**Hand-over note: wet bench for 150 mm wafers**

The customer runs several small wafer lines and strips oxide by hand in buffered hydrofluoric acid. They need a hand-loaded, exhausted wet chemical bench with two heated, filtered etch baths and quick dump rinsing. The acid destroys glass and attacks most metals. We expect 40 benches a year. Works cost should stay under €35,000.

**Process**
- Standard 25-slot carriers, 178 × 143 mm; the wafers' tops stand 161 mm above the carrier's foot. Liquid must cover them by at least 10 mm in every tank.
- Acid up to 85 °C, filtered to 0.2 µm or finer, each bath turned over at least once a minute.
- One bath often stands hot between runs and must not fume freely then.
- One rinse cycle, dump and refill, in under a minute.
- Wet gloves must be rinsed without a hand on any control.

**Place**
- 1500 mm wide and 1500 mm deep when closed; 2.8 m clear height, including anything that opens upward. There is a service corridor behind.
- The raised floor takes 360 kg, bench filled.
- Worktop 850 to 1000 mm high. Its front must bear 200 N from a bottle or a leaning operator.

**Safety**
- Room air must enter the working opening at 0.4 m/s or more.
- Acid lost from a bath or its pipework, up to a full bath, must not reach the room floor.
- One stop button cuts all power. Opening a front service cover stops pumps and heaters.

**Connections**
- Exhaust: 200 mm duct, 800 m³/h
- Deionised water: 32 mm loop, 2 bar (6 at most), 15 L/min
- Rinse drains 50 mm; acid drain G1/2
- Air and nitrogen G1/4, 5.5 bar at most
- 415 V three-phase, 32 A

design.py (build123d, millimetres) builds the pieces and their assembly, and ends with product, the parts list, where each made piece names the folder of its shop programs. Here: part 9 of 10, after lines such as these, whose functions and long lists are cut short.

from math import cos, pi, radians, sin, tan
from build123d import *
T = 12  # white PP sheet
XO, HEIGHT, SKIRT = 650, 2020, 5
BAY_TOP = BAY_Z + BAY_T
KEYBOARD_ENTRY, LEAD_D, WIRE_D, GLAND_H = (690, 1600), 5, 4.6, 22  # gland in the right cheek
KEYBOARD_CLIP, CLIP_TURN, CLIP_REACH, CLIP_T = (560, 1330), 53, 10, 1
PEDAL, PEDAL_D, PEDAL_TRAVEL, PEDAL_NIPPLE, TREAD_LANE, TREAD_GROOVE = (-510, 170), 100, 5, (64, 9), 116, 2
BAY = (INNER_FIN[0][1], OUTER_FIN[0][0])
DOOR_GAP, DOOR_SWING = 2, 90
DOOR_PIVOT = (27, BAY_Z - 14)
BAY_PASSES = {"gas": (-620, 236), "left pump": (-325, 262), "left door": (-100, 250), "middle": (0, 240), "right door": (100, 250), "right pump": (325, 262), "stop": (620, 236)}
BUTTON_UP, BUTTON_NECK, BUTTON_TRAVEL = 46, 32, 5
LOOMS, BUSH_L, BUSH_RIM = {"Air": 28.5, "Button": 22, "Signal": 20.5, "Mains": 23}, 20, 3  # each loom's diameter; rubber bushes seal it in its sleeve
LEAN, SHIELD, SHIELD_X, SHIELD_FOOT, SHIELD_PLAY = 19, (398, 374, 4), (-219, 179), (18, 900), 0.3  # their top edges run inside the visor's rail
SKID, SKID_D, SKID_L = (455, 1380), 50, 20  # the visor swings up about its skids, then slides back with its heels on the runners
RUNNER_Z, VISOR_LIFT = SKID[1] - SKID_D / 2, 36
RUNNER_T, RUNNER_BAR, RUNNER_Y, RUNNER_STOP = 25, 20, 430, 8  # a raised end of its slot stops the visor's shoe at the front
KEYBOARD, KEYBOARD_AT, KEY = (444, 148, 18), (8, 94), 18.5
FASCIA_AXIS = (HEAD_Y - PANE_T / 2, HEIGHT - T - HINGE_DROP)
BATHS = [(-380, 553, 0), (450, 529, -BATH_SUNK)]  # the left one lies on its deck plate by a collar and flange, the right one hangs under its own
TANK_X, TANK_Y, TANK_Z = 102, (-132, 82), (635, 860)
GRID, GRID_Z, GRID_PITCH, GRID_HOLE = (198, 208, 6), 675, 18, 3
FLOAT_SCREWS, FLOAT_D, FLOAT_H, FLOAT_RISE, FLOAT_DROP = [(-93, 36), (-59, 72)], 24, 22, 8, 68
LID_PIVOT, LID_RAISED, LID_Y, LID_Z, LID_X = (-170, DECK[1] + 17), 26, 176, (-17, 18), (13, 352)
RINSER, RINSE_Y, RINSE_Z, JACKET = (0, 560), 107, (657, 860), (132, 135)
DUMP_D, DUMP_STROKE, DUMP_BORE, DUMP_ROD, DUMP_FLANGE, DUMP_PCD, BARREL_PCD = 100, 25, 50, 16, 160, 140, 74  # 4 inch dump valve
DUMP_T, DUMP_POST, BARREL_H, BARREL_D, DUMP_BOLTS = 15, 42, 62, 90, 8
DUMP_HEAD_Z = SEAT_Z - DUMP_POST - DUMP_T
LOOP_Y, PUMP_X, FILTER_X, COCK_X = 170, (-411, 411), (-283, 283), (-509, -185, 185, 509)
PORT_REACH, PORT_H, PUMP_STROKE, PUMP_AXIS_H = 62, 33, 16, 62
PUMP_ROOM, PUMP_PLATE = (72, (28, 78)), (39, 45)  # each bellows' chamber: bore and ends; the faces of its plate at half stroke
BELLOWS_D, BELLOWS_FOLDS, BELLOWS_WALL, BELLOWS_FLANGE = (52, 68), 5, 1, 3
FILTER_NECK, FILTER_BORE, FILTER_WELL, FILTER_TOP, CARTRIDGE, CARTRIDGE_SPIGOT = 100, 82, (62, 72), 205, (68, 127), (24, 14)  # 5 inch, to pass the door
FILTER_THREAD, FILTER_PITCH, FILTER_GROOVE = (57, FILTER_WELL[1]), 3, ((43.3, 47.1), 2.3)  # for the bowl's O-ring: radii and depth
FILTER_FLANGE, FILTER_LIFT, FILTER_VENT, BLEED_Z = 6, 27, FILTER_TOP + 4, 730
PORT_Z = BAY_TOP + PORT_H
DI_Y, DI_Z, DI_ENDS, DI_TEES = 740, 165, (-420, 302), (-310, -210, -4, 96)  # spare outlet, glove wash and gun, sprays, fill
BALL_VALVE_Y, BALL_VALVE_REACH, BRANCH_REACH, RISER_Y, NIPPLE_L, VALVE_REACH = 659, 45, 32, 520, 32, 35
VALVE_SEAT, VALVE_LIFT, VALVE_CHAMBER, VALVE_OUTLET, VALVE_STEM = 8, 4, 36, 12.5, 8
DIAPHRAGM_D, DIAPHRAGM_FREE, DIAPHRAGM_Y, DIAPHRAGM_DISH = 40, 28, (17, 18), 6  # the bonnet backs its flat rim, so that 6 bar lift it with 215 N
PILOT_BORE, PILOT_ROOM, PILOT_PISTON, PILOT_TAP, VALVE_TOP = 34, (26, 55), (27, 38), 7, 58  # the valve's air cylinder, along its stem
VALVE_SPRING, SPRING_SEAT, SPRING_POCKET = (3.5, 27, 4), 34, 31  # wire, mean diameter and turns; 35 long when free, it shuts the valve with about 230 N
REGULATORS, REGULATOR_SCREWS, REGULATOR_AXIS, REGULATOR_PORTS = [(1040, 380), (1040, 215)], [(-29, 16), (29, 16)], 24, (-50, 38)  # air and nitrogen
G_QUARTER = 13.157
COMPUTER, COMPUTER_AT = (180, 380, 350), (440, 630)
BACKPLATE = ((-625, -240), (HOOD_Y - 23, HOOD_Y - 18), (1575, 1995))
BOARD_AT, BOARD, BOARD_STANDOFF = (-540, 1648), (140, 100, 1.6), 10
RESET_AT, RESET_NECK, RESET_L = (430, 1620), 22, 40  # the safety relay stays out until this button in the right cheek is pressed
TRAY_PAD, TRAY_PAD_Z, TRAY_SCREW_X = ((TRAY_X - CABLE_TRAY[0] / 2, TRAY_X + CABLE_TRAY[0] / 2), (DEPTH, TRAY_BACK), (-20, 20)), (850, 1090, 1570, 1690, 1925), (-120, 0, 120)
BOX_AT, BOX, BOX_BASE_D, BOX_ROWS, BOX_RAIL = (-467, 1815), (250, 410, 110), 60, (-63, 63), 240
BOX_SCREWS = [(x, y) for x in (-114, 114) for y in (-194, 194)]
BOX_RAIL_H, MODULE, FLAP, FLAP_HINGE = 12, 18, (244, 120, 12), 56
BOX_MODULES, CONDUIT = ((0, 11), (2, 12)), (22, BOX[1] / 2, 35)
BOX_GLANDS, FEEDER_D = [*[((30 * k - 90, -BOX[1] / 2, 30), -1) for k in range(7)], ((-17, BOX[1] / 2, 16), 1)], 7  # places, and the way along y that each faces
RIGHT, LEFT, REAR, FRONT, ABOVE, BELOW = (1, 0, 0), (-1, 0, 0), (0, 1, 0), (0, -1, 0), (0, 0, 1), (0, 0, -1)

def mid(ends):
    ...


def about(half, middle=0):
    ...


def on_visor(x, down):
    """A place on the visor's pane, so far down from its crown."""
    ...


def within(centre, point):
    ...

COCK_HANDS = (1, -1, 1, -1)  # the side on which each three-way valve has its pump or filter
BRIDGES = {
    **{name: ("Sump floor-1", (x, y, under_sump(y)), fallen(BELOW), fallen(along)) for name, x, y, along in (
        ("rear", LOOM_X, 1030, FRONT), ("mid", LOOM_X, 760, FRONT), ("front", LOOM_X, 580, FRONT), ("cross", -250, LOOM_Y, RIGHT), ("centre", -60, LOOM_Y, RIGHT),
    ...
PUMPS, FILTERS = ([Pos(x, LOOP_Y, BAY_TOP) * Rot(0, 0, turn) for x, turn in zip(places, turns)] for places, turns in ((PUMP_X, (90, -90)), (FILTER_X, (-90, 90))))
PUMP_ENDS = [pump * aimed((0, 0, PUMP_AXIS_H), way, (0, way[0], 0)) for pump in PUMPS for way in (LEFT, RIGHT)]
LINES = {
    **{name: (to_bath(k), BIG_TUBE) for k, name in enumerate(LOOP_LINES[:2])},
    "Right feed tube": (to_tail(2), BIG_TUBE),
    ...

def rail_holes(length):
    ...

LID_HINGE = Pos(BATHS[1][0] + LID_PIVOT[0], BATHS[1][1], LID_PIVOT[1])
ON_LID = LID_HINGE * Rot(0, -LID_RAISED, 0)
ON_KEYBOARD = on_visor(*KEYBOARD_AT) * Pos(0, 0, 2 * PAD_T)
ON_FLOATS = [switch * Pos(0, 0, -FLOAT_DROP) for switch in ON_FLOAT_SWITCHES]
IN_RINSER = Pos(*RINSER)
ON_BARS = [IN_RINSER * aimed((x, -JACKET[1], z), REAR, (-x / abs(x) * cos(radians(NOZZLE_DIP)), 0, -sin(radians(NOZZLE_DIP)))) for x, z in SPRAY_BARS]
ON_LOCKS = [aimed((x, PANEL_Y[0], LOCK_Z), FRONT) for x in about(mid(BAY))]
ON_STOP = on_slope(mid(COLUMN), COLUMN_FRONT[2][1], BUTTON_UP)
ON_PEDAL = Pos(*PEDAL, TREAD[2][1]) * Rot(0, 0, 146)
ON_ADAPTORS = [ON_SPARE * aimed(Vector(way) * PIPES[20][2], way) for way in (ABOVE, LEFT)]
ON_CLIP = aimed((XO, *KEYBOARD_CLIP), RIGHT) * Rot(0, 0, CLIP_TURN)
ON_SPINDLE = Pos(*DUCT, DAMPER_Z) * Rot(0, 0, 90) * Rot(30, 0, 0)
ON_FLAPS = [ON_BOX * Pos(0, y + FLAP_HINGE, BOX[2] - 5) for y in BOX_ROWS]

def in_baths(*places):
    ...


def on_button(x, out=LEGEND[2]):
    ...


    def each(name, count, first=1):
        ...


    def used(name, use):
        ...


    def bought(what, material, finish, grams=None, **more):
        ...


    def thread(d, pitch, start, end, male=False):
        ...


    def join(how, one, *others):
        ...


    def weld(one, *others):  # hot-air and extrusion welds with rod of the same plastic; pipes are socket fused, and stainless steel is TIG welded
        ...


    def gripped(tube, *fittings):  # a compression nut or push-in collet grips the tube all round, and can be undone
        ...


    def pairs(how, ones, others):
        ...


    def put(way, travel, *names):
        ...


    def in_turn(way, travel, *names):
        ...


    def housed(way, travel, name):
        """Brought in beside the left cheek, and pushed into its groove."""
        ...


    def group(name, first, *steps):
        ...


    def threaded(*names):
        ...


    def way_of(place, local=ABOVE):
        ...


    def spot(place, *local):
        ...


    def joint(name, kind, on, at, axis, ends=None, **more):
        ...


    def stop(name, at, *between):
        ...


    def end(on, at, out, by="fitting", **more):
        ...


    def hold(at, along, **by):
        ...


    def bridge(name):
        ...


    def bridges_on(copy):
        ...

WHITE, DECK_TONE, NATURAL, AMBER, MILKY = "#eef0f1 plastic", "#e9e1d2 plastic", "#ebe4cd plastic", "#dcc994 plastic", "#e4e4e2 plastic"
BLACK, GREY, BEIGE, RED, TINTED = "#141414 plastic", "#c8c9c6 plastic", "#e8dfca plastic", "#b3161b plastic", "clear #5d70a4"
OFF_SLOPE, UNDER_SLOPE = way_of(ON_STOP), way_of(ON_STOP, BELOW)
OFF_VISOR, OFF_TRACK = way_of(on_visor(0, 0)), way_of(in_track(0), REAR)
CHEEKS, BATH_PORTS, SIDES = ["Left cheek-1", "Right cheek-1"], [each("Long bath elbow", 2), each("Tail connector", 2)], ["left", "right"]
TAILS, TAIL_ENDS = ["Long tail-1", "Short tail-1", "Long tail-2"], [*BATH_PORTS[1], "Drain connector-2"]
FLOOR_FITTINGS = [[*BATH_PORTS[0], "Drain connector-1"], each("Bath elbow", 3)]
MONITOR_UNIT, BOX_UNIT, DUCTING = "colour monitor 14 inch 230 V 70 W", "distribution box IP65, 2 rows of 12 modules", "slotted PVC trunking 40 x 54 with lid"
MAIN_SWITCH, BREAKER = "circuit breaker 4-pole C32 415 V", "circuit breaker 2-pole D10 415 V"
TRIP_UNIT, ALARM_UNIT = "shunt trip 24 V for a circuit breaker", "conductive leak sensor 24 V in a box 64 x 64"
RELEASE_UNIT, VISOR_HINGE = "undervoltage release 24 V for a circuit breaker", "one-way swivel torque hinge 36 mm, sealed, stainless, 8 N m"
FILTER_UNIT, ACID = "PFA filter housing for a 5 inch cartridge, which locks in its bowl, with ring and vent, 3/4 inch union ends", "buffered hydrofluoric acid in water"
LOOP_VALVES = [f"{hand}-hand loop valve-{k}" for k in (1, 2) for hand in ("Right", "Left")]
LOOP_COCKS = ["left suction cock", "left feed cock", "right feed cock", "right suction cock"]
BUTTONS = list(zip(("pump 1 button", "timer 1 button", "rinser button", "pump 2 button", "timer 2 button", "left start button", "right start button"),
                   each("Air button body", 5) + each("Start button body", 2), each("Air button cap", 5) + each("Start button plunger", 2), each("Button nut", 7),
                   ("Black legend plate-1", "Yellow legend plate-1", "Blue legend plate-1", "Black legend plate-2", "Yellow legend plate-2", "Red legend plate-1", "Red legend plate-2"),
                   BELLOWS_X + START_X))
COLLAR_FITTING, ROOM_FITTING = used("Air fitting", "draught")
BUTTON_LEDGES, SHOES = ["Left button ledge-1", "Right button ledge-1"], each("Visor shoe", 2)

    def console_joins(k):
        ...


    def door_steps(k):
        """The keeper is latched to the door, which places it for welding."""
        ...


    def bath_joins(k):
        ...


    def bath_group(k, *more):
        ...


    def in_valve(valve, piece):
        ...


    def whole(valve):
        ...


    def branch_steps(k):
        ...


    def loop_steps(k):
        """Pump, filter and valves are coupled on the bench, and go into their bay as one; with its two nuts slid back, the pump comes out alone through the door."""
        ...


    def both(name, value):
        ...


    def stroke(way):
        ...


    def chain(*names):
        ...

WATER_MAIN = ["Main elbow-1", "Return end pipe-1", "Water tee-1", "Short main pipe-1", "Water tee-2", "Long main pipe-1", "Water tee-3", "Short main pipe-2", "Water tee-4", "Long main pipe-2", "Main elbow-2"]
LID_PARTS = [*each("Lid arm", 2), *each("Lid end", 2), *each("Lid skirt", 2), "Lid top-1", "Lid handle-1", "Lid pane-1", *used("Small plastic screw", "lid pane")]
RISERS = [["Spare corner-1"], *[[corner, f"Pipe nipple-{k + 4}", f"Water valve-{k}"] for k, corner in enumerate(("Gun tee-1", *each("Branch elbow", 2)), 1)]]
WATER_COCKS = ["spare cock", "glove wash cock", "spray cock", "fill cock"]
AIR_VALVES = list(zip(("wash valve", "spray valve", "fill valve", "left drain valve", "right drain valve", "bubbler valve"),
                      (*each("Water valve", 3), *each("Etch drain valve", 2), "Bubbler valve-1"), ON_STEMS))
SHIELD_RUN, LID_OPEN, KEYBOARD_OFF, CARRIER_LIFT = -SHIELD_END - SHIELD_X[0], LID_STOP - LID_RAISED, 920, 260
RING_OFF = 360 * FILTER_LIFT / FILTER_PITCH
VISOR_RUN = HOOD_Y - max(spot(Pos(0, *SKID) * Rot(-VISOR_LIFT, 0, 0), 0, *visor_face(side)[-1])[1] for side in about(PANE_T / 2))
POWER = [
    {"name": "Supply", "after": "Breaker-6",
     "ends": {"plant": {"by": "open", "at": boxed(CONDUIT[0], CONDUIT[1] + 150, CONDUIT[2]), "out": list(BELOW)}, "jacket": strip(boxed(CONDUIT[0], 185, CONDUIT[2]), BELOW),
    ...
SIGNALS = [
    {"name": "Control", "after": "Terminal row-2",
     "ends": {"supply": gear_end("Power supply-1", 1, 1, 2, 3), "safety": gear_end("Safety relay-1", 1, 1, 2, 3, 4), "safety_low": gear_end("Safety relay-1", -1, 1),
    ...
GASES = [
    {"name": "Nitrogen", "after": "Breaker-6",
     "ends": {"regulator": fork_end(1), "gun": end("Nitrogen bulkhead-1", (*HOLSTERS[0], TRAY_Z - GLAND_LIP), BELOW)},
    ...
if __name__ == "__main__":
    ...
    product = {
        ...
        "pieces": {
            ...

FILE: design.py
            "Sump alarm lid": bought(ALARM_UNIT, "PC", GREY, 20),
            "Wire gland": bought("cable gland M16 x 1.5, long thread, reducing seal 2 to 5", "PA6", BLACK, threads=[thread(16, 1.5, -T, 0, True)]),
            **{f"{loom} loom bush": bought(f"slit EPDM cable grommet for d50 pipe, bore {d}", "rubber EPDM", "black rubber") for loom, d in LOOMS.items()},
            "Cable clip": bought("nylon P-clip 5 mm", "PA6", WHITE),
            **{name: bought("cable gland M16 x 1.5, long thread", material, tone, threads=[thread(16, 1.5, -T, 0, True)])
               for name, material, tone in (("Cable gland", "PVDF", WHITE), ("Box gland", "PA6", BLACK))},

            "Monitor": bought(MONITOR_UNIT, "ABS", "#d9c9a0 plastic", 9000),
            "Monitor screen": bought(MONITOR_UNIT, "glass", "#85857a paint", 1000),
            "Computer": bought("control computer with input and output card 230 V 150 W", "steel DC01", BEIGE, 8000),
            "Header fan": bought("axial fan 120 x 25, 12 V 3 W, 100 m3/h", "PBT-GF30 V0", BLACK, 160),
            "Intake grille": bought("slatted finger guard 120 mm", "ABS V0", WHITE),
            "Lamp": bought("fluorescent light fitting 230 V 14 W", "steel DC01", "white paint", 1200),
            "Control rail": bought("top-hat rail 35 x 7.5, 330 long", "galvanised steel DX51D", "zinc steel"),
            "Box rail": bought("top-hat rail 35 x 7.5, 240 long", "galvanised steel DX51D", "zinc steel"),
            "Power supply": bought("rail power supply 24 V 3.8 A 91 W, power limited (class 2)", "PA6-GF30 V0", GREY, 430),  # its limit protects the 0.25 mm2 wires
            "Contactor": bought("contactor 4-pole 25 A with a mirror contact, coil 24 V DC", "PA6-GF30 V0", GREY, 255),
            "Safety relay": bought("safety relay 24 V with monitored manual reset", "PA6-GF30 V0", "#e2b714 plastic", 180),
            "Heater relay": bought("rail solid state relay 230 V 20 A with heat sink, control 24 V DC", "PA6-GF30 V0", BLACK, 260),
            "Terminal row": bought("row of 15 rail terminals 2.5 mm2 24 A", "PA6 V0", GREY, 130),
            "Exhaust switch": bought("rail differential pressure switch, electronic, 20 to 200 Pa, 24 V two-wire", "PC V0", GREY, 150),  # set to 50 Pa: 650 m3/h, 0.4 m/s in the whole open face
            "Air switch": bought("rail air pulse switch 24 V 1 A", "PC V0", BLACK, 35),
            "Valve island": bought("island of 9 pneumatic solenoid valves, seven 5/2 and two 5/3 exhaust-centre for the pumps, two separate commons, 24 V DC 1 W each", "aluminium 6061-T6", "aluminium", 900),
            "Regulator": bought("filter regulator G1/4 with lockable shut-off and exhaust valve, gauge and bracket, 0.5 to 7 bar, 8 mm push-in outlet", "aluminium A380", GREY, 260,
                                threads=[thread(G_QUARTER, 1.337, (REGULATOR_PORTS[0], 0, REGULATOR_AXIS), (REGULATOR_PORTS[0] + T, 0, REGULATOR_AXIS))]),
            "Lock washer": bought("serrated lock washer DIN 6798 A 4.3", "stainless steel 304", "stainless steel"),
            "Tray earth washer": bought("serrated lock washer DIN 6798 A 6.4", "stainless steel 304", "stainless steel"),
            "Tie mount": bought("self-adhesive cable tie mount 19 x 19", "PA6", WHITE),
            "Door switch": bought("coded magnetic safety switch 24 V 0.4 A", "PBT-GF30", RED, 40),  # at both doors and the fascia
            "Door magnet": bought("coded magnet for a safety switch, for two screws", "PBT-GF30", RED, 20),

            "Reset button": bought("sealed push button M22 x 1.5, long thread, 1 NO 24 V 1 A, with lead", "PA6", "#2a4aa8 plastic", 20, threads=[thread(RESET_NECK, 1.5, -20, 0, True)]),
            "Fascia magnet": bought("coded magnet for a safety switch, self-adhesive", "PBT-GF30", RED, 20),
            "Earth bar": bought(BOX_UNIT, "brass C360", "brass", 120),
            "Standoff": bought("hexagon standoff M3 x 10, male and female", "brass C360", "brass", threads=[thread(3, 0.5, -6, 0, True), thread(3, 0.5, BOARD_STANDOFF, BOARD_STANDOFF - 7)]),
            "Box base": bought(BOX_UNIT, "ABS V0", GREY, 800, threads=[
                *[thread(6, 1, (*p, BOX_BASE_D), (*p, BOX_BASE_D - 20)) for p in BOX_SCREWS],
                *[thread(4, 0.7, (x, y, BOX_RAIL_H), (x, y, BOX_RAIL_H - 9)) for y in BOX_ROWS for x in rail_holes(BOX_RAIL)],
                *[thread(16, 1.5, (x, y, z), (x, y - side * T, z)) for (x, y, z), side in BOX_GLANDS], thread(25, 1.5, CONDUIT, (CONDUIT[0], CONDUIT[1] - T, CONDUIT[2]))]),
            "Box cover": bought(BOX_UNIT, "ABS V0", GREY, 600),
            "Flap gasket": bought(BOX_UNIT, "rubber EPDM", "black rubber"),
            "Cover screw": bought("slotted plastic cover screw M6 x 60", "PA6", GREY, threads=[thread(6, 1, -60, -40, True)]),
            "Box flap": bought(BOX_UNIT, "PC", "clear #c4c2c4", 100),
            "Flap latch": bought(BOX_UNIT, "stainless steel 304", "stainless steel"),
            "Main switch": bought(MAIN_SWITCH, "PA6-GF30 V0", GREY, 450),
            "Main switch toggle": bought(MAIN_SWITCH, "PA6-GF30 V0", BLACK),
            "Earth leakage block": bought("earth leakage block 4-pole 40 A 30 mA", "PA6-GF30 V0", GREY, 220),
            "Breaker": bought(BREAKER, "PA6-GF30 V0", GREY, 220),
            "Breaker toggle": bought(BREAKER, "PA6-GF30 V0", BLACK),
            "Shunt trip": bought(TRIP_UNIT, "PA6-GF30 V0", GREY, 70),
            "Undervoltage release": bought(RELEASE_UNIT, "PA6-GF30 V0", GREY, 70),
            "Stop supply": bought("rail power supply 24 V 0.4 A 10 W with input fuse, power limited (class 2)", "PA6-GF30 V0", GREY, 80),
            "Supply conduit": bought("flexible conduit 21 mm with M25 gland", "PA6", BLACK, threads=[thread(25, 1.5, -10, 0, True)]),
        },
        "bodies": {
            "frame": ["Floor-1"],
            "visor": ["Visor-1", *each("Visor return", 2), *each("Visor skid", 2), *each("Visor hinge case", 2), "Rail back-1", *each("Rail front", 2), *each("Rail end", 2), "Rail middle-1",
                      *each("Rail screw", 8), *used("Mounting screw", "visor rail"), "Shield strip-1", *used("Visor pad", "visor")],
            "keyboard": ["Keyboard-1", *used("Visor pad", "keyboard")],
            "visor slide": [*SHOES, *each("Visor hinge hub", 2), *used("Plastic screw", "visor shoes")],
            "fascia": ["Fascia-1", "Fascia magnet-1", "Monitor window-1", *each("Monitor blinker", 2), "Fascia batten-1", *each("Fascia rib", 4), *each("Hinge leaf", 4), *used("Mounting screw", "hinge leaves")],
            **{f"{side} shield": [f"Shield-{k + 1}"] for k, side in enumerate(SIDES)},
            **{f"{side} door": [f"Door-{k + 1}", f"Drip lip-{k + 1}", BUTTON_LEDGES[k], *each("Door lug", 2, 2 * k + 1), f"Lock body-{k + 1}", f"Lock nut-{k + 1}", bridge(f"{side} door"), f"Door magnet-{k + 1}", *used("Float screw", "door magnets")[2 * k : 2 * k + 2],
                                *[name for _, body, _, nut, plate, x in BUTTONS if (x > 0) == k for name in (body, nut, plate)]] for k, side in enumerate(SIDES)},
            **{f"{side} lock": [f"Lock knob-{k + 1}", f"Lock barrel-{k + 1}", f"Lock cam-{k + 1}"] for k, side in enumerate(SIDES)},
            **{name: [cap] for name, _, cap, *_ in BUTTONS},
            "stop button": ["Stop button head-1"],
            "foot bellows": ["Foot bellows dome-1"],
            "bath lid": LID_PARTS,
            "dump valve": ["Dump piston-1", "Dump door-1", "Door seal-1", "Piston seal-1"],
            **{f"{side} pump": [f"Pump rod-{k + 1}"] for k, side in enumerate(SIDES)},
            **{f"{side} filter ring": [f"Filter ring-{k + 1}"] for k, side in enumerate(SIDES)},
            **{f"{side} filter bowl": [*[f"{name}-{k + 1}" for name in ("Filter bowl", "Bleed elbow", "Filter cartridge")], used("Loop seal", "cartridges")[k]] for k, side in enumerate(SIDES)},
            **{name: [f"Loop valve handle-{k + 1}"] for k, name in enumerate(LOOP_COCKS)},
            **{f"{side} float": [f"Float-{k + 1}"] for k, side in enumerate(SIDES)},
            **{name: [in_valve(valve, "poppet")] for name, valve, _ in AIR_VALVES},
            "carrier": ["Wafer carrier-1", *each("Wafer", 5)],
            **{name: [f"Ball valve handle-{k + 1}", f"Ball valve latch-{k + 1}"] for k, name in enumerate(WATER_COCKS)},
            "damper": ["Damper spindle-1", "Damper blade-1", *used("Small plastic screw", "damper blade"), "Damper lever-1", *each("Damper nut", 2)],
            "lower flap": ["Box flap-1", "Flap latch-1"],
            "upper flap": ["Box flap-2", "Flap latch-2"],
        },
        "joins": [
            *[seam for side in CHEEKS for seam in weld(side, "Floor-1", "Base front-1", "Rear sill top-1", "Rear sill face-1", "Rear sill back-1", "Trunking rail-1", "Bay floor-1", "Step wall-1",
                                                       "Sump floor-1", "Drip tray-1", "Lip-1", "Slotted wall-1", "Back wall-1", "Upper back wall-1", "Header floor-1", "Header back-1", "Roof-1", *each("Foot bearer", 2))],
            *weld("Floor-1", *each("Foot bearer", 2), "Base front-1", "Front sill back-1", "Rear sill face-1", "Rear sill back-1", "Kerb-1", *each("Pipe post", 2), *each("Alarm cleat", 4)), *join("rests", "Alarm stand-1", "Floor-1"),
            *[seam for post, cheek in zip(each("Rear post", 2), CHEEKS) for seam in weld(post, cheek, "Rear sill top-1", "Back wall-1")],
            *weld("Front sill top-1", "Base front-1", "Front sill back-1", *each("Reveal", 2)), *weld("Rear sill top-1", "Rear sill face-1", "Rear sill back-1"),
            *weld("Base front-1", *each("Reveal", 2), "Raised floor-1", "Pocket wall-1", "Pocket roof-1", "Bay floor-1"),
            *weld("Raised floor-1", "Left cheek-1", "Kerb-1", "Rear sill back-1", "Pocket wall-1", "Tread-1"), *weld("Pocket roof-1", "Left cheek-1", "Pocket wall-1"),
            *weld("Bay floor-1", *each("Column front", 2), "Mouse front-1", *each("Door knuckle", 4), *each("Bay collar", len(BAY_PASSES)), *each("Drain tube gland", 4), "Small tube gland-6"),
            *weld("Step wall-1", *each("Large tube gland", 4), *each("Air tube gland", 2, 5)), *weld("Sump floor-1", *each("Small tube gland", 5), *each("Air tube gland", 3)),
            *weld("Roof-1", "Air tube gland-4"), *weld("Drip tray-1", "Nitrogen bulkhead-1"), *[seam for bearer in each("Bath bearer", 2) for seam in weld(bearer, "Step wall-1", "Slotted wall-1")],
            *[seam for hanger in each("Trunking hanger", 2) for seam in weld(hanger, "Sump floor-1", "Trunking rail-1")],
            *[seam for rib in each("Plenum rib", 2) for seam in weld(rib, "Header back-1", "Header floor-1")],
            *weld("Step wall-1", "Bay floor-1", "Sump floor-1", "Drip tray-1", "Bowl spout-1"), *weld("Mouse front-1", "Mouse ledge-1"),
            *weld("Drip tray-1", "Deck sill-1", *each("Deck bearer", 4), "Bowl front-1", "Bowl back-1", "Bowl left-1", "Bowl right-1"), *weld("Lip-1", "Deck sill-1"),
            *weld("Sump floor-1", "Back wall-1", *each("Down pipe", 3), *each("Valve hanger", 3), "Etch bracket-1"), *weld("Etch bracket-1", "Etch socket-1"),
            *weld("Back wall-1", "Upper back wall-1", *each("Tray pad", 2), "Loom arm-1", "Hood feed pipe-1"), *weld("Upper back wall-1", "Roof-1", *each("Sleeve", 4), *each("Tray pad", 3, 3), *each("Loom arm", 2, 2)),
            *[fit for sleeve, loom in zip(each("Sleeve", 4), LOOMS) for fit in join("press", sleeve, *each(f"{loom} loom bush", 2))],
            *weld("Slotted wall-1", "Header floor-1", "Hood feed pipe-1"),
            *weld("Header back-1", "Header floor-1", "Roof-1", *each("Sleeve", 4), *each("Backplate boss", 4), "Monitor shelf-1", *each("Shelf leg", 2)),
            *weld("Header floor-1", *each("Shelf leg", 2)), *weld("Monitor shelf-1", *each("Shelf leg", 2)),
            *weld("Roof-1", "Brow-1", "Exhaust collar-1"), *weld("Exhaust collar-1", *each("Damper boss", 2)), *weld("Damper spindle-1", "Damper lever-1"),
            *[[bridge(name), on, "weld"] for name, (on, *_) in BRIDGES.items()], *weld("Upper cable tray-1", *used("Tray nut", "earth")), *weld("Regulator pad-1", "Rear sill top-1", "Rear post-2"),
            *join("glue", "Backplate-1", *used("Tie mount", "backplate")), *join("glue", "Box base-1", *used("Tie mount", "box")), *join("glue", "Fascia-1", "Fascia magnet-1"),  # by their own adhesive film
            *console_joins(0), *console_joins(1), *bath_joins(0), *bath_joins(1),
            *[rest for k, plate in enumerate(("Left", "Middle", "Right")) for rest in join("rests", f"{plate} front deck-1", "Deck sill-1", *each("Deck bearer", 2, k + 1))],
            *join("rests", "Left rear deck-1", "Deck ledge-1", "Baffle-1", *each("Bath bearer", 2)), *join("rests", "Middle rear deck-1", *each("Baffle", 2)), *join("rests", "Right rear deck-1", "Deck ledge-2", "Baffle-2"),
            *weld("Left front deck-1", "Bowl rim-1", *each("Holster", 2)), *weld("Left rear deck-1", *each("Guide bar", 2)),
            *weld("Bowl floor-1", "Bowl front-1", "Bowl back-1", "Bowl left-1", "Bowl right-1"), *chain("Bowl front-1", "Bowl left-1", "Bowl back-1", "Bowl right-1", "Bowl front-1"),
            *weld("Bowl spout-1", "Bowl back-1"), *weld("Bowl spray-1", "Bowl left-1", "Bowl right-1"),
            *join("glue", "Visor-1", *each("Visor return", 2), *used("Visor pad", "visor")), *join("glue", "Keyboard-1", *used("Visor pad", "keyboard")), *pairs("glue", each("Visor return", 2), each("Visor skid", 2)),  # acrylic cement; the pads by their own film
            *join("glue", "Fascia-1", "Monitor window-1", "Fascia batten-1", *each("Monitor blinker", 2), *each("Fascia rib", 4)), *join("glue", "Fascia batten-1", *each("Fascia rib", 4)),
            *weld("Rail back-1", *each("Rail end", 2), "Rail middle-1", "Shield strip-1"), *pairs("weld", each("Track stop", 2), each("Track", 3)[::2]),
            *weld("Bath flange-1", *each("Collar side", 2), "Collar front-1", "Collar back-1", "Upstand-1"), *weld("Collar front-1", "Trough front-1"), *weld("Collar back-1", "Bath back-1", "Lead block-1"),
            *join("rests", "Bath flange-1", "Left rear deck-1"), *weld("Right rear deck-1", *each("Bath hanger", 2), "Lid block-1"), *pairs("weld", each("Lid skirt", 2), each("Lid arm", 2)),
            *weld("Lid top-1", *each("Lid arm", 2), *each("Lid end", 2), "Lid handle-1"), *chain("Lid arm-1", "Lid end-1", "Lid arm-2", "Lid end-2", "Lid arm-1"),
            *weld("Rinser floor-1", *each("Rinser side", 2), *each("Rinser end", 2), *each("Rinser post", 4), "Dump seat-1", "Fill connector-1", "Bubbler-1"), *weld("Bubbler-1", "Jet plate-1"),
            *join("press", "Door seal-1", "Dump door-1"), *pairs("press", each("Filter seal", 2), each("Filter housing", 2)),  # each is stretched by 3% over its groove's inner wall
            *pairs("snap", each("Filter cartridge", 2), each("Filter bowl", 2)), *pairs("glue", each("Visor hinge case", 2), each("Visor skid", 2)),
            *[seam for wall, under in (("Bath hanger-3", "Trough front-2"), ("Hanger back-1", "Bath back-2")) for seam in weld(wall, under, "Right rear deck-1", *each("Bath hanger", 2))],
            *pairs("weld", TAILS, FLOOR_FITTINGS[1]), *pairs("weld", TAILS, TAIL_ENDS), *weld("Tail bracket-1", "Bath back-2", *TAILS),
            *weld("Drain guard-1", *each("Reveal", 2)), *weld("Bay floor-1", *each("Tube hanger", 2, 3)), *weld("Sump floor-1", *each("Tube hanger", 2), *each("Tube rest", 2)),
            *[seam for end in each("Rinser end", 2) for seam in weld(end, *each("Rinser side", 2), *each("Jacket side", 2))],
            *chain("Jacket side-1", "Jacket front-1", "Jacket side-2", "Jacket back-1", "Jacket side-1"),
            *weld("Rinser flange-1", *each("Jacket side", 2), "Jacket front-1", "Jacket back-1", "Spray block-1"), *join("rests", "Rinser flange-1", "Middle rear deck-1"),
            *[seam for bar in each("Spray bar", 2) for seam in weld(bar, "Jacket front-1", "Jacket back-1", "Spray block-1")], *weld("Spray block-1", *each("Spray plug", 2)),
            *[[wafer, "Wafer carrier-1", "rests"] for wafer in each("Wafer", 5)], *join("rests", "Carrier handle-1", "Grid-1", "Bath side-1"),
            *chain("Water union-1", "Water stub-1", *WATER_MAIN, "Water stub-2", "Water union-2"), *pairs("snap", each("Long main pipe", 2), each("Pipe clip", 2)),
            *[seam for k, riser in enumerate(RISERS, 1) for seam in chain(f"Water tee-{k}", f"Pipe nipple-{k}", f"Ball valve body-{k}", f"Branch pipe-{k}", *riser)],
            *weld("Spare corner-1", *each("Spare adaptor", 2)), *gripped("Nitrogen fork-1", "Regulator-2"),
            *[seam for k in range(1, 4) for seam in chain(f"Down pipe-{k}", f"Drain elbow-{k}", f"Drain stub-{k}", f"Drain union-{k}")],
            *chain("Hood union-1", "Hood feed pipe-1", "Hood elbow-1", "Hood cross pipe-1", "Hood elbow-2", "Hood nozzle-1"),
            *gripped("Gun tube-1", "Gun tee-1", "Small tube gland-5", "Water bulkhead-1"), *gripped("Glove wash tube-1", "Water valve-1", "Small tube gland-6", "Tube elbow-2"),
            *gripped("Spray tube-1", "Water valve-2", "Small tube gland-4", "Spray elbow-1"), *gripped("Fill tube-1", "Water valve-3", "Small tube gland-3", "Fill connector-1"),
            *gripped("Etch outlet tube-1", "Etch tee-1", "Tube elbow-1"), *pairs("weld", each("Tube elbow", 2), ("Etch socket-1", "Bowl spray-1")),
            *weld("Drain manifold-1", "Manifold tube-1"), *gripped("Manifold tube-1", "Etch tee-1"), *[grip for ends in zip(each("Temperature probe", 4), each("Probe gland", 4)) for grip in gripped(*ends)],
            *gripped("Nitrogen hose-1", "Nitrogen gun inlet-1", "Nitrogen bulkhead-1"), *gripped("Coiled hose-1", "Water gun-1", "Water bulkhead-1"),
            *join("rests", "Nitrogen gun-1", "Bowl rim-1"), *join("rests", "Water gun-1", "Bowl rim-1", "Track-1"),
            *join("rests", "Foot bellows base-1", "Tread-1"), *join("rests", "Monitor-1", "Monitor shelf-1"), *join("rests", "Computer-1", "Header floor-1"),
            *join("snap", "Control rail-1", "Power supply-1", "Contactor-1", "Safety relay-1", *each("Heater relay", 2), "Terminal row-1", "Exhaust switch-1"),  # each by its own rail clip
            *join("snap", "Control rail-2", *each("Air switch", 8), "Terminal row-2"),
            *join("snap", "Box rail-1", *each("Breaker", 5), "Shunt trip-1"), *join("snap", "Box rail-2", "Stop supply-1", "Undervoltage release-1", "Main switch-1", "Earth leakage block-1", "Breaker-6"),
        ],
        "joints": [
            joint("keyboard", "slide", "visor", ON_KEYBOARD.position, way_of(ON_KEYBOARD * Rot(0, 80, 0)), (0, KEYBOARD_OFF), loose=True),  # it sticks there by four pairs of fastener pads, and is put aside before the visor is raised
            joint("visor slide", "slide", "frame", (0, *SKID), REAR, (0, VISOR_RUN), after={"keyboard": KEYBOARD_OFF, "visor": VISOR_LIFT}),
            joint("visor", "hinge", "visor slide", (0, *SKID), LEFT, (0, VISOR_LIFT), after={"keyboard": KEYBOARD_OFF}, holds_by=["Visor hinge hub-1", "Visor hinge case-1"]),  # it rises freely, and stays wherever it is let go
            joint("fascia", "hinge", "frame", (0, *FASCIA_AXIS), LEFT, (0, 180), holds_by=["Hinge bracket-1", "Hinge leaf-1"]),
            joint("left shield", "slide", "frame", (0, *SHIELD_FOOT), RIGHT, (SHIELD_RUN, 0), lifts_off=True),
            joint("right shield", "slide", "frame", (SHIELD_X[1], *SHIELD_FOOT), RIGHT, (SHIELD_RUN, 0), after={"left shield": SHIELD_RUN}, lifts_off=True),
            *[joint(f"{side} door", "hinge", "frame", (x, *DOOR_PIVOT), RIGHT, (0, DOOR_SWING), after={f"{side} lock": 90}, holds_by=[f"Lock cam-{k + 1}", f"Keeper-{k + 1}"])
              for k, (side, x) in enumerate(zip(SIDES, about(mid(BAY))))],
            *[joint(f"{side} lock", "hinge", f"{side} door", ON_LOCKS[k].position, FRONT, (0, 90), holds_by=[f"Lock body-{k + 1}", f"Lock knob-{k + 1}"]) for k, side in enumerate(SIDES)],
            *[joint(name, "slide", f"{SIDES[x > 0]} door", on_button(x).position, UNDER_SLOPE, (0, BUTTON_TRAVEL), holds_by=[body, cap]) for name, body, cap, _, _, x in BUTTONS],
            joint("stop button", "slide", "frame", ON_STOP.position, UNDER_SLOPE, (0, BUTTON_TRAVEL), holds_by=["Stop button body-1", "Stop button head-1"]),
            joint("foot bellows", "slide", "frame", ON_PEDAL.position, BELOW, (0, PEDAL_TRAVEL), holds_by=["Foot bellows base-1", "Foot bellows dome-1"]),
            joint("bath lid", "hinge", "frame", LID_HINGE.position, FRONT, (-LID_RAISED, LID_OPEN), holds_by=["Lid friction washer-1", "Lid arm-1"]),
            joint("dump valve", "slide", "frame", (*RINSER, DUMP_HEAD_Z), BELOW, (0, DUMP_STROKE)),
            *[joint(f"{side} pump", "slide", "frame", (x, LOOP_Y, BAY_TOP + PUMP_AXIS_H), REAR, about(PUMP_STROKE / 2)) for side, x in zip(SIDES, PUMP_X)],
            *[joint(f"{side} filter ring", "screw", "frame", spot(place, 0, 0, FILTER_WELL[1]), ABOVE, (0, RING_OFF), pitch=FILTER_PITCH, comes_out=True) for side, place in zip(SIDES, FILTERS)],
            *[joint(f"{side} filter bowl", "slide", "frame", spot(place, 0, 0, FILTER_WELL[1]), ABOVE, (0, FILTER_LIFT), after={f"{side} filter ring": RING_OFF}, holds_by="hand")
              for side, place in zip(SIDES, FILTERS)],  # lifted up to its loosened ring, it has drawn the cartridge clear of the head, and all three are taken out forward
            *[joint(name, "hinge", "frame", (COCK_X[k], LOOP_Y, PORT_Z), (0, 0, -COCK_HANDS[k]), about(90), holds_by=[LOOP_VALVES[k], f"Loop valve handle-{k + 1}"]) for k, name in enumerate(LOOP_COCKS)],  # at 90 the bath is shut off
            *[joint(f"{side} float", "slide", "frame", place.position, ABOVE, (0, FLOAT_RISE), holds_by="load") for side, place in zip(SIDES, ON_FLOATS)],
            *[joint(name, "slide", "frame", spot(stem, 0, 0, PILOT_ROOM[0]), way_of(stem), (0, VALVE_LIFT)) for name, _, stem in AIR_VALVES],
            joint("carrier", "slide", "frame", (*RINSER, GRID_Z), ABOVE, (0, CARRIER_LIFT), loose=True),  # it stands on the rinser's grid, and is lifted out by hand
            *[joint(name, "hinge", "frame", (DI_TEES[k], BALL_VALVE_Y, DI_Z), ABOVE, (0, 90), holds_by=[f"Ball valve body-{k + 1}", f"Ball valve handle-{k + 1}"]) for k, name in enumerate(WATER_COCKS)],
            joint("damper", "hinge", "frame", ON_SPINDLE.position, REAR, holds_by=["Damper friction washer-1", "Damper lever-1"]),
            *[joint(name, "hinge", "frame", place.position, RIGHT, (0, 90), holds_by="hand") for name, place in zip(("lower flap", "upper flap"), ON_FLAPS)],
        ],
        "stops": [
            stop("visor", 0, "Visor return-1", "Visor rest-1"), stop("visor", VISOR_LIFT, "Visor-1", "Fascia-1"),
            stop("visor slide", 0, SHOES[0], "Runner-1"), stop("visor slide", VISOR_RUN, "Visor-1", "Slotted wall-1"),
            stop("fascia", 0, "Fascia-1", "Left cheek-1"), stop("fascia", 180, "Fascia-1", "Roof-1"),
            stop("left shield", SHIELD_RUN, "Shield-1", "Track stop-1"), stop("left shield", 0, "Shield-1", "Shield-2"),
            stop("right shield", SHIELD_RUN, "Shield-2", "Shield-1"), stop("right shield", 0, "Shield-2", "Track stop-2"),
            *[limit for k, side in enumerate(SIDES) for limit in (stop(f"{side} door", 0, f"Door-{k + 1}", f"Keeper-{k + 1}"), stop(f"{side} door", DOOR_SWING, f"Door lug-{2 * k + 1}", "Bay floor-1"))],
            stop("bath lid", -LID_RAISED, "Lid arm-1", "Right rear deck-1"), stop("bath lid", LID_OPEN, "Lid end-1", "Lid block-1"),
            stop("dump valve", 0, "Dump door-1", "Dump seat-1"), stop("dump valve", DUMP_STROKE, "Dump piston-1", "Dump cylinder barrel-1"),
            *[stop(f"{side} filter bowl", at, f"Filter bowl-{k + 1}", f"{piece}-{k + 1}") for k, side in enumerate(SIDES) for at, piece in ((0, "Filter housing"), (FILTER_LIFT, "Filter ring"))],
            *[stop(name, 0, in_valve(valve, "poppet"), valve) for name, valve, _ in AIR_VALVES],
            *[stop(f"{side} float", at, f"Float-{k + 1}", f"{piece}-{k + 1}") for k, side in enumerate(SIDES) for at, piece in ((0, "Float clip"), (FLOAT_RISE, "Float switch"))],
        ],
        "springs": [
            *[{"copy": in_valve(valve, "spring"), "from": ["frame", spot(stem, 0, 0, PILOT_ROOM[1])], "to": [name, spot(stem, 0, 0, SPRING_SEAT)]} for name, valve, stem in AIR_VALVES],
            *[{"copy": f"Pump bellows-{k + 1}", "from": ["frame", spot(place, 0, 0, PUMP_ROOM[1][1] + BELLOWS_FLANGE)], "to": [f"{SIDES[k // 2]} pump", spot(place, 0, 0, PUMP_PLATE[1])]}
              for k, place in enumerate(PUMP_ENDS)],
            *[{"copy": in_valve(valve, "diaphragm"), "from": ["frame", spot(stem, 0, 0, DIAPHRAGM_Y[1])], "to": [name, spot(stem, 0, 0, DIAPHRAGM_Y[0] - DIAPHRAGM_DISH)]} for name, valve, stem in AIR_VALVES],
        ],
        # Air at 4 bar, 5.5 at most: on the dump piston's ring of 50 and 16 (its whole face shuts the door with 785 N), on a bellows of 60 mean diameter, and on a valve piston's ring of 34 and 8
        "drives": [
            {"joint": "dump valve", "by": ["Dump cylinder barrel-1", "Dump piston-1"], "rated": 700, "peak": 970, "speed": 100},
            *[{"joint": f"{side} pump", "by": [f"Pump case-{k + 1}", f"Pump rod-{k + 1}"], "rated": 1130, "peak": 1550, "speed": 90} for k, side in enumerate(SIDES)],
            *[{"joint": name, "by": [valve, in_valve(valve, "poppet")], "rated": 340, "peak": 470, "speed": 40} for name, valve, _ in AIR_VALVES],
        ],
        "tools": [{"on": grid, "at": spot(place, 0, 0, GRID_Z), "payload_kg": 1.2} for grid, place in zip(each("Grid", 3), (*in_baths(Pos(0, mid(TANK_Y))), IN_RINSER))],
        # Supplies. 415 V, 3 phases and neutral, 32 A, enters by the supply conduit, main switch and earth leakage block. Six 10 A breakers, each on a phase and neutral, feed the spin dryer's
        # outlet, the two heaters (1200 W each, through the contactor and a heater relay), the 24 V 3.8 A supply, the lamp (14 W) and the computer with its monitor (220 W).
        # A 24 V 0.4 A supply ahead of the main switch holds its undervoltage release in through the stop button's second contact: the button, a broken core or a dead supply opens the mains.
        # 24 V feeds the safety relay (the board's overheat relay, stop button, both door switches, exhaust switch and fascia switch in series), and through it the contactor's coil and the
        # island's pump and acid drain valves; a pump's valve then vents both bellows. The valves of glove wash and rinser have a common of their own, straight from the supply (9 W in all).
        # Once it has dropped out it comes back only by the reset button, and only if the contactor has opened.
        # The interface board reads the air switches, floats, probes, sump alarm and both leak probes; on a leak the computer sounds the buzzer and stops the pumps. Either bath's cut-out probe
        # drops the safety relay without the computer, and the left one also fires its breaker's shunt trip. One regulator gives air at 4 bar to the island (dump valve, pumps, six diaphragm valves);
        # the other gives nitrogen at 2.8 bar to the gun and the rinser's bubbler. The header's fan (3 W) takes 12 V from the computer.
        "harnesses": [
            {"name": "Keyboard",
             "ends": {"keys": end("Keyboard-1", spot(ON_KEYBOARD, KEYBOARD[0] / 2, -48, 5), way_of(on_visor(0, 0), (1, -1, 0)), "lead"),
                      "pc": end("Computer-1", (COMPUTER_AT[0] + COMPUTER[0] / 2, *KEYBOARD_ENTRY), RIGHT, "XLR 5", fitted_in_place=True)},
             "holds": {"clip": hold(spot(ON_CLIP, 0, 0, LEAD_D / 2 + CLIP_T), way_of(ON_CLIP, RIGHT), by="Cable clip-1"), "gland": hold((XO + 5, *KEYBOARD_ENTRY), LEFT, by="Cable gland-1")},
             "runs": [["keys", 935, [311, 226, 1370], [441, 178, 1317], [560, 160, 1296], [640, 160, 1296], [660, 215, 1250], [658, 345, 1207], [658, 502, 1264], "clip", 380, [690, 660, 1520], "gland", 73, "pc"]],
             "cables": [{"kind": "white keyboard cable", "d": LEAD_D, "from": "keys", "to": "pc", "amps": 0.1}]},
            *POWER, *SIGNALS, *GASES,
        ],
        "order": [
            {"put": ["Floor-1"]}, put(BELOW, 30, *each("Foot bearer", 2)), put(BELOW, 30, *each("Levelling foot", 6)),
            put(LEFT, 30, "Left cheek-1"), housed(FRONT, 130, "Base front-1"), put(REAR, 30, "Rear sill face-1"),
            housed(ABOVE, 150, "Rear sill back-1"), housed(ABOVE, 150, "Rear sill top-1"), *in_turn(ABOVE, 150, "Front sill back-1", "Front sill top-1", "Kerb-1", "Raised floor-1", "Tread-1", "Pocket wall-1", "Pocket roof-1"),
            put(ABOVE, 400, *each("Reveal", 2)), put(REAR, 70, "Drain guard-1"), put(ABOVE, 100, *each("Pipe post", 2), *each("Alarm cleat", 4)), put(ABOVE, 30, *each("Pipe clip", 2)), put(ABOVE, 70, *used("Mounting screw", "pipe clips")),
            group("sump alarm", "Alarm stand-1", put(ABOVE, 50, "Sump alarm-1"), put(BELOW, 50, *each("Alarm screw", 2)), put(REAR, 20, "Wire gland-1")), put(ABOVE, 100, "@sump alarm"),
            group("water main", WATER_MAIN[0], *in_turn(RIGHT, 25, *WATER_MAIN[1:]), put(REAR, 25, *each("Water stub", 2)), put(REAR, 25, *each("Water union", 2)),
                  *[step for k in range(4) for step in branch_steps(k)], put(RIGHT, 15, *used("Air fitting", "pilots")[:3]),
                  *in_turn(way_of(ON_ADAPTORS[0]), 20, "Spare adaptor-1", "Spare stopper-1"), *in_turn(way_of(ON_ADAPTORS[1]), 20, "Spare adaptor-2", "Spare barb-1")),
            put(ABOVE, 150, "@water main"),
            group("trunking", "Trunking rail-1", put(BELOW, 20, "Trunking-1"), put(BELOW, 70, *used("Mounting screw", "trunking")), put(BELOW, 20, "Trunking lid-1")), housed(REAR, 300, "@trunking"),  # its lid comes off again for the cables

            group("sump", "Sump floor-1", put(FRONT, 30, "Step wall-1"), put(ABOVE, 400, *each("Baffle", 2)), put(ABOVE, 30, *each("Small tube gland", 2), *each("Tube rest", 2)), put(BELOW, 30, *each("Small tube gland", 3, 3), *each("Trunking hanger", 2), *each("Tube hanger", 2)),
                  put(BELOW, 30, *each("Valve hanger", 3), *bridges_on("Sump floor-1"), *each("Air tube gland", 3), "Etch bracket-1"), put(REAR, 50, "Etch socket-1"),
                  group("etch drain", "Etch tee-1", *[put(way, 20, *names) for k, way in ((1, LEFT), (2, RIGHT)) for names in ([f"Etch link tube-{k}"], whole(f"Etch drain valve-{k}"))],
                        *in_turn(BELOW, 20, "Etch outlet tube-1", "Tube elbow-1")),
                  put(FRONT, 40, "@etch drain"), put(FRONT, 40, *whole("Bubbler valve-1")), put(REAR, 30, *used("Long mounting screw", "valves")), put(BELOW, 15, *used("Air fitting", "pilots")[3:]),
                  put(BELOW, 30, *each("Down pipe", 3)), put(BELOW, 30, *each("Drain elbow", 3)), put(REAR, 30, *each("Drain stub", 3)), put(REAR, 30, *each("Drain union", 3))),
            group("bay floor", "Bay floor-1", put(ABOVE, 30, *each("Bay collar", len(BAY_PASSES)), "Small tube gland-6", *[bridge(f"{side} bay") for side in SIDES]),
                  put(BELOW, 30, *each("Drain tube gland", 4), *each("Tube hanger", 2, 3), *[bridge(f"{side} under") for side in SIDES])),
            housed(ABOVE, 1800, "@sump"), housed(ABOVE, 450, "@bay floor"),
            put(BELOW, 30, *each("Door knuckle", 4)), put(FRONT, 30, *each("Large tube gland", 4)),
            group("regulators", "Regulator pad-1", put(LEFT, 30, *each("Regulator", 2)), put(LEFT, 60, *used("Mounting screw", "regulators")), put(FRONT, 20, "Nitrogen fork-1")), put(REAR, 150, "@regulators"),
            put(FRONT, 200, *each("Outer fin", 2), *each("Inner fin", 2)), put(FRONT, 120, *each("Column bottom", 2)),
            put(FRONT, 30, *each("Column front", 2), "Mouse front-1"), put(FRONT, 40, *each("Bay kerb", 2)),
            *[put(way, 30, *names) for k, way in ((1, LEFT), (2, RIGHT)) for names in ([f"Door switch-{k}"], used("Switch screw", "doors")[2 * k - 2 : 2 * k])],

            *loop_steps(0), *loop_steps(1), put(ABOVE, 400, *each("Leak probe", 2)), put(ABOVE, 400, *used("Large plastic screw", "pump sets")),
            put(FRONT, 25, *each("Air tube gland", 2, 5)), *door_steps(0), *door_steps(1), put(ABOVE, 130, *each("Console back", 2), "Recess back-1"),
            group("stop button", "Stop ledge-1", put(OFF_SLOPE, 30, "Stop button body-1", "Stop button head-1"), *in_turn(UNDER_SLOPE, 20, "Stop button nut-1", "Stop button contacts-1")),
            group("pointer", "Mouse ledge-1", put(OFF_SLOPE, 20, "Pointer case-1", *each("Pointer key", 2), "Pointer disc-1"), put(UNDER_SLOPE, 30, *each("Pointer screw", 4))),
            *in_turn(ABOVE, 200, "@stop button", "@pointer", "Blank ledge-1"),
            group("drip tray", "Drip tray-1", put(BELOW, 50, "Bowl front-1", "Bowl back-1"), put(BELOW, 130, "Bowl left-1", "Bowl right-1"), put(RIGHT, 230, "Bowl spray-1"), put(RIGHT, 20, "Tube elbow-2"), put(BELOW, 30, "Bowl floor-1"),
                  put(ABOVE, 30, "Deck sill-1"), put(ABOVE, 30, *each("Deck bearer", 4), "Nitrogen bulkhead-1")),
            housed(ABOVE, 200, "@drip tray"), put(REAR, 70, "Bowl spout-1"), put(FRONT, 30, "Lip-1"),
            put(RIGHT, 40, "Deck ledge-1", "Runner-1", "Visor rest-1"), housed(REAR, 260, "Slotted wall-1"), housed(ABOVE, 500, "Header floor-1"), housed(REAR, 260, "Header back-1"),
            put(REAR, 100, *each("Plenum rib", 2)), put(ABOVE, 130, *each("Bath bearer", 2)),
            group("right side", "Right cheek-1", put(LEFT, 40, "Deck ledge-2", "Runner-2", "Visor rest-2")), put(RIGHT, 50, "@right side"),
            put(REAR, 30, *each("Rear post", 2)), *in_turn(REAR, 30, "Back wall-1", "Upper back wall-1"),
            put(REAR, 330, *each("Sleeve", 4), "Hood feed pipe-1"), put(REAR, 25, "Hood union-1"), put(FRONT, 25, "Hood elbow-1"), *in_turn(RIGHT, 25, "Hood cross pipe-1", "Hood elbow-2"), put(BELOW, 25, "Hood nozzle-1"),
            put(FRONT, 40, *each("Backplate boss", 4)), put(ABOVE, 100, *each("Shelf leg", 2)), put(ABOVE, 100, "Monitor shelf-1"), put(REAR, 30, *each("Tray pad", len(TRAY_PAD_Z)), *each("Loom arm", 3), *bridges_on("Back wall-1")),
            put(FRONT, 30, *bridges_on("Header back-1")), put(ABOVE, 30, *bridges_on("Header floor-1")),
            group("roof", "Roof-1", put(BELOW, 30, "Brow-1", ROOM_FITTING, *bridges_on("Roof-1")), put(ABOVE, 30, "Exhaust collar-1"), put(FRONT, 20, "Damper boss-1", COLLAR_FITTING), *in_turn(REAR, 20, "Damper boss-2", "Damper friction washer-1"),
                  group("damper spindle", "Damper spindle-1", put(REAR, 20, "Damper lever-1")), put(REAR, 260, "@damper spindle"), *in_turn(FRONT, 20, *each("Damper nut", 2)),
                  put(ABOVE, 170, "Damper blade-1"), put(way_of(ON_SPINDLE), 30, *used("Small plastic screw", "damper blade")),
                  put(ABOVE, 20, "Intake grille-1", "Air tube gland-4"), put(BELOW, 30, "Header fan-1"), put(ABOVE, 55, *each("Grille screw", 4)), put(BELOW, 15, *used("Lock washer", "grille")),
                  put(BELOW, 15, *each("Grille nut", 4))),
            put(ABOVE, 80, "@roof"),

            put(ABOVE, 60, *each("Track", 3)), put(OFF_TRACK, 40, *each("Track stop", 2)), put(ABOVE, 60, *each("Track screw", 9)),
            group("glove wash deck", "Left front deck-1", put(ABOVE, 20, "Bowl rim-1", *each("Holster", 2))), group("left bath deck", "Left rear deck-1", put(ABOVE, 20, *each("Guide bar", 2))),
            *in_turn(ABOVE, 60, "@left bath deck", "Middle rear deck-1", "@glove wash deck", "Middle front deck-1", "Right front deck-1", "Water bulkhead-1"),
            bath_group(0, put(ABOVE, 30, *each("Collar side", 2)), *in_turn(ABOVE, 30, "Collar front-1", "Collar back-1", "Bath flange-1", "Upstand-1")), put(ABOVE, 410, "@left bath"),
            put(ABOVE, 80, *each("Splash guide", 2)), put(ABOVE, 80, *used("Plastic screw", "splash guides")),
            bath_group(1, put(REAR, 220, *TAILS), put(REAR, 90, "Tail bracket-1"), put(REAR, 20, *TAIL_ENDS),
                       put(ABOVE, 30, *each("Bath hanger", 2)), put(ABOVE, 80, "Bath hanger-3", "Hanger back-1"), *in_turn(ABOVE, 30, "Right rear deck-1", "Lid block-1"), put(FRONT, 10, "Lid friction washer-1"), put(REAR, 10, "Lid friction washer-2"),
                       group("lid", "Lid top-1", *[put(way_of(ON_LID, BELOW), 50, *names) for names in (each("Lid arm", 2), each("Lid end", 2), ["Lid pane-1"], used("Small plastic screw", "lid pane"), each("Lid skirt", 2))],
                             put(way_of(ON_LID), 20, "Lid handle-1")),
                       put(ABOVE, 50, "@lid"), *in_turn(FRONT, 70, "Lid friction washer-3", "Lid bush-1", "Lid pivot screw-1"), *in_turn(REAR, 70, "Lid friction washer-4", "Lid bush-2", "Lid pivot screw-2")),
            {"put": ["@right bath"], "path": [[0, 0, 20], [-30, 0, 0], [0, 0, 380]]},
            group("rinser", "Rinser floor-1", put(BELOW, 30, "Dump seat-1", "Fill connector-1", "Bubbler fitting-1"), put(ABOVE, 30, *each("Rinser post", 4), "Bubbler-1"), put(ABOVE, 30, "Jet plate-1", *each("Rinser side", 2)),
                  put(FRONT, 30, "Rinser end-1"), put(REAR, 30, "Rinser end-2"), put(ABOVE, 220, "Grid-3"), put(ABOVE, 220, *each("Plastic screw", 4, 9)),
                  put(LEFT, 30, "Jacket side-1"), put(RIGHT, 30, "Jacket side-2"), put(FRONT, 30, "Jacket front-1"), put(REAR, 30, "Jacket back-1"),
                  put(REAR, 300, *each("Spray bar", 2)), put(REAR, 20, "Spray block-1"), put(LEFT, 20, "Spray plug-1"), put(RIGHT, 20, "Spray plug-2"),
                  *[put(way_of(bar, RIGHT), 15, *each("Spray nozzle", 4, 4 * k + 1)) for k, bar in enumerate(ON_BARS)], *in_turn(ABOVE, 30, "Rinser flange-1", "Spray elbow-1"),
                  group("dump valve", "Dump cylinder barrel-1", group("piston", "Dump piston-1", put(BELOW, 20, "Piston seal-1")), put(ABOVE, 40, "@piston"), put(ABOVE, 70, "Barrel seal-1"),
                        group("cylinder head", "Dump cylinder head-1", put(ABOVE, 15, "Rod seal-1")), put(ABOVE, 70, "@cylinder head"), put(ABOVE, 40, *each("Barrel screw", DUMP_BOLTS)),
                        *in_turn(ABOVE, 25, "Dump door-1", "Door seal-1"), put(REAR, 15, *used("Air fitting", "dump valve"))),
                  put(BELOW, 20, *each("Dump post", DUMP_BOLTS)), put(BELOW, 70, "@dump valve"), put(BELOW, 80, *each("Dump screw", DUMP_BOLTS))),
            put(ABOVE, 420, "@rinser"),
            {"put": ["Drain manifold-1"], "path": [[0, 5, 0], [0, 0, -120], [0, -300, 0]]}, {"put": used("Large plastic screw", "manifold"), "path": [[0, 25, 0], [0, 0, -80], [0, -300, 0]]},
            *threaded(*[f"{name}-1" for name in LINES]),  # pushed through their glands; the tanks' nuts are tightened through the hatches
            group("carrier", "Wafer carrier-1", put(ABOVE, 130, *each("Wafer", 5))), put(ABOVE, 270, "@carrier"),
            {**put(ABOVE, 230, "Carrier handle-1"), "turn": {"at": [*within(BATHS[0], (TANK_X, 0)), GRID_Z + 85], "axis": list(REAR), "angle": 60}},
            put(ABOVE, 40, "Nitrogen gun-1", "Nitrogen gun trigger-1", "Nitrogen gun inlet-1"), put(ABOVE, 40, "Water gun-1"), *threaded("Nitrogen hose-1", "Coiled hose-1"),
            put(FRONT, 150, "Foot bellows base-1", "Foot bellows dome-1"),

            group("controls", "Backplate-1", put(FRONT, 20, *each("Control rail", 2), "Valve island-1", *each("Standoff", 4), *used("Tie mount", "backplate"), *used("Lock washer", "earth")),
                  put(FRONT, 20, "Interface board-1", "Earth screw-1"),
                  put(FRONT, 20, *used("Hat rail screw", "backplate"), *used("Small mounting screw", "island"), *each("Board screw", 4)),
                  *in_turn(FRONT, 20, "Power supply-1", "Contactor-1", "Safety relay-1", *each("Heater relay", 2), "Terminal row-1", "Exhaust switch-1", *each("Air switch", 8), "Terminal row-2")),
            {"put": ["@controls"], "turn": {"at": [0, BACKPLATE[1][0], BACKPLATE[2][1]], "axis": list(LEFT), "angle": 30}, "path": [[0, 0, -36], [0, -480, -20]]},  # tilted under the brow
            *[{"put": used("Mounting screw", "backplate")[k::2], "path": [[0, -150, 0], [0, -330, rise]]} for k, rise in enumerate((100, -100))],
            put(FRONT, 480, "Computer-1"), put(ABOVE, 30, "Door switch-3"), put(ABOVE, 40, *used("Switch screw", "fascia")),
            *in_turn(FRONT, 180, "Lamp pane-1", "Lamp-1"), put(ABOVE, 30, *used("Mounting screw", "lamp")), put(FRONT, 460, "Monitor-1", "Monitor screen-1"),
            put(RIGHT, 50, "Cable gland-1", "Cable clip-1", "Reset button-1"), put(RIGHT, 20, *used("Small mounting screw", "cable clip")), put(REAR, 20, *each("Cable gland", 8, 2)),
            *[put(way, 25, *[f"{loom} loom bush-{k}" for loom in LOOMS]) for k, way in ((1, REAR), (2, FRONT))],
            put(REAR, 20, *each("Side hatch gasket", 2), "Middle hatch gasket-1"), put(REAR, 20, *each("Side hatch", 2), "Middle hatch-1"), put(REAR, 30, *used("Large plastic screw", "hatches")),
            group("cable tray", "Cable tray-1", put(REAR, 30, *each("Tray coupler", 2)), put(FRONT, 30, "Upper cable tray-1"), put(REAR, 30, *used("Tray screw", "couplers")),
                  put(FRONT, 15, *each("Tray nut", 5)), *in_turn(REAR, 20, "Tray earth washer-1", "Tray earth screw-1")),
            put(REAR, 30, "@cable tray"), put(REAR, 40, *used("Tray screw", "pads"), *each("Box spacer", 4)), put(REAR, 30, "Box base-1", "Earth bar-1"), put(REAR, 110, *each("Box screw", 4)),
            put(ABOVE, 20, "Supply conduit-1", "Wire gland-2"), put(BELOW, 20, *each("Box gland", 7)), put(LEFT, 20, *used("Tie mount", "box")),
            put(REAR, 70, *each("Box rail", 2)), put(REAR, 70, *used("Hat rail screw", "box")), put(REAR, 70, "Main switch-1", "Main switch toggle-1"),
            put(REAR, 70, "Earth leakage block-1"), put(REAR, 70, "Shunt trip-1"), put(REAR, 70, "Undervoltage release-1"), put(REAR, 70, "Stop supply-1"),
            *[put(REAR, 70, f"Breaker-{k}", f"Breaker toggle-{k}") for k in range(1, 7)],
            put(REAR, 50, "Box cover-1", *each("Flap gasket", 2), *each("Box flap", 2), *each("Flap latch", 2)), put(REAR, 70, *each("Cover screw", 4)),
            {"put": ["Sump alarm lid-1"], "path": [[0, 0, 40], [0, 320, 0]]},

            *in_turn(OFF_TRACK, 40, *each("Shield", 2)),
            group("visor", "Visor-1", put(LEFT, 20, "Visor return-1"), put(RIGHT, 20, "Visor return-2"), put(BELOW, 60, *each("Visor skid", 2)),
                  *[put(way, 25, f"Visor hinge case-{k}", f"Visor hinge hub-{k}") for k, way in ((1, RIGHT), (2, LEFT))],
                  group("rail", "Rail back-1", put(FRONT, 20, "Shield strip-1"), put(FRONT, 20, *each("Rail end", 2), "Rail middle-1"), put(FRONT, 20, *each("Rail front", 2)), put(FRONT, 30, *each("Rail screw", 8))),
                  put(FRONT, 20, "@rail"), put(REAR, 25, *used("Mounting screw", "visor rail"))),
            {"put": ["@visor"], "turn": {"at": [0, *SKID], "axis": list(LEFT), "angle": VISOR_LIFT}, "path": [[0, 0, RUNNER_STOP + 1], [0, -400, 0]]},
            *[{"put": [name], "path": [[run, 0, 0], [0, 0, -240], [0, -520, 0]]} for k, run in ((1, 100), (2, -950))  # through the opening beside the shields
              for name in (SHOES[k - 1], used("Plastic screw", "visor shoes")[k - 1])],
            group("fascia", "Fascia-1", put(REAR, 20, "Fascia batten-1", "Monitor window-1", "Fascia magnet-1", *each("Monitor blinker", 2)), put(REAR, 20, *each("Fascia rib", 4)),
                  *[put(REAR, 30, f"Hinge leaf-{k}", f"Hinge bracket-{k}") for k in range(1, 5)], put(REAR, 20, *used("Mounting screw", "hinge leaves"))),
            put(FRONT, 60, "@fascia"), put(ABOVE, 25, *used("Long mounting screw", "hinge brackets")), put(OFF_VISOR, 30, *used("Visor pad", "visor")),
            group("keyboard", "Keyboard-1", put(way_of(ON_KEYBOARD, BELOW), 10, *used("Visor pad", "keyboard"))), put(OFF_VISOR, 30, "@keyboard"),
        ],
        "show": [
            {"move": {"keyboard": KEYBOARD_OFF, "pump 2 button": BUTTON_TRAVEL, **both("shield", SHIELD_RUN), **both("float", FLOAT_RISE), **stroke(1)}, "seconds": 0.7},
            {"move": {"visor": VISOR_LIFT, "pump 2 button": 0, **stroke(-1)}, "seconds": 0.6},
            {"move": {"visor slide": VISOR_RUN, "bath lid": LID_OPEN, "rinser button": BUTTON_TRAVEL, "dump valve": DUMP_STROKE, "spray valve": VALVE_LIFT, **stroke(1)}, "seconds": 0.8},
            {"move": {"rinser button": 0, "dump valve": 0, "spray valve": 0, "fill valve": VALVE_LIFT, "bubbler valve": VALVE_LIFT, **stroke(-1)}, "seconds": 0.5},
            {"move": {"fill valve": 0, "bubbler valve": 0, "carrier": CARRIER_LIFT, **both("lock", 90), **stroke(0)}, "seconds": 0.6},
            {"move": {"carrier": 0, "bath lid": -LID_RAISED, **both("door", DOOR_SWING), "fascia": 90, **both("suction cock", 90), **both("feed cock", 90)}, "seconds": 0.9},
            {"move": {**both("door", 0), "fascia": 0, "visor slide": 0, "bath lid": 0, **both("suction cock", 0), **both("feed cock", 0)}, "seconds": 0.9},
            {"move": {"visor": 0, **both("lock", 0), **both("float", 0)}, "seconds": 0.6},
            {"move": {"keyboard": 0, **both("shield", 0)}, "seconds": 0.7},
        ],
        "carries": [{"on": [f"{side} front deck-1"], "newtons": 200} for side in ("Middle", "Right")],  # full bottles, or an operator leaning
        "fills": [*[{"in": floor, "of": ACID, "litres": 12} for floor in each("Bath floor", 2)], {"in": "Rinser floor-1", "of": "water", "litres": 8.4}],  # a bath holds 9.4 L in its tank and 2.6 in the pump's well
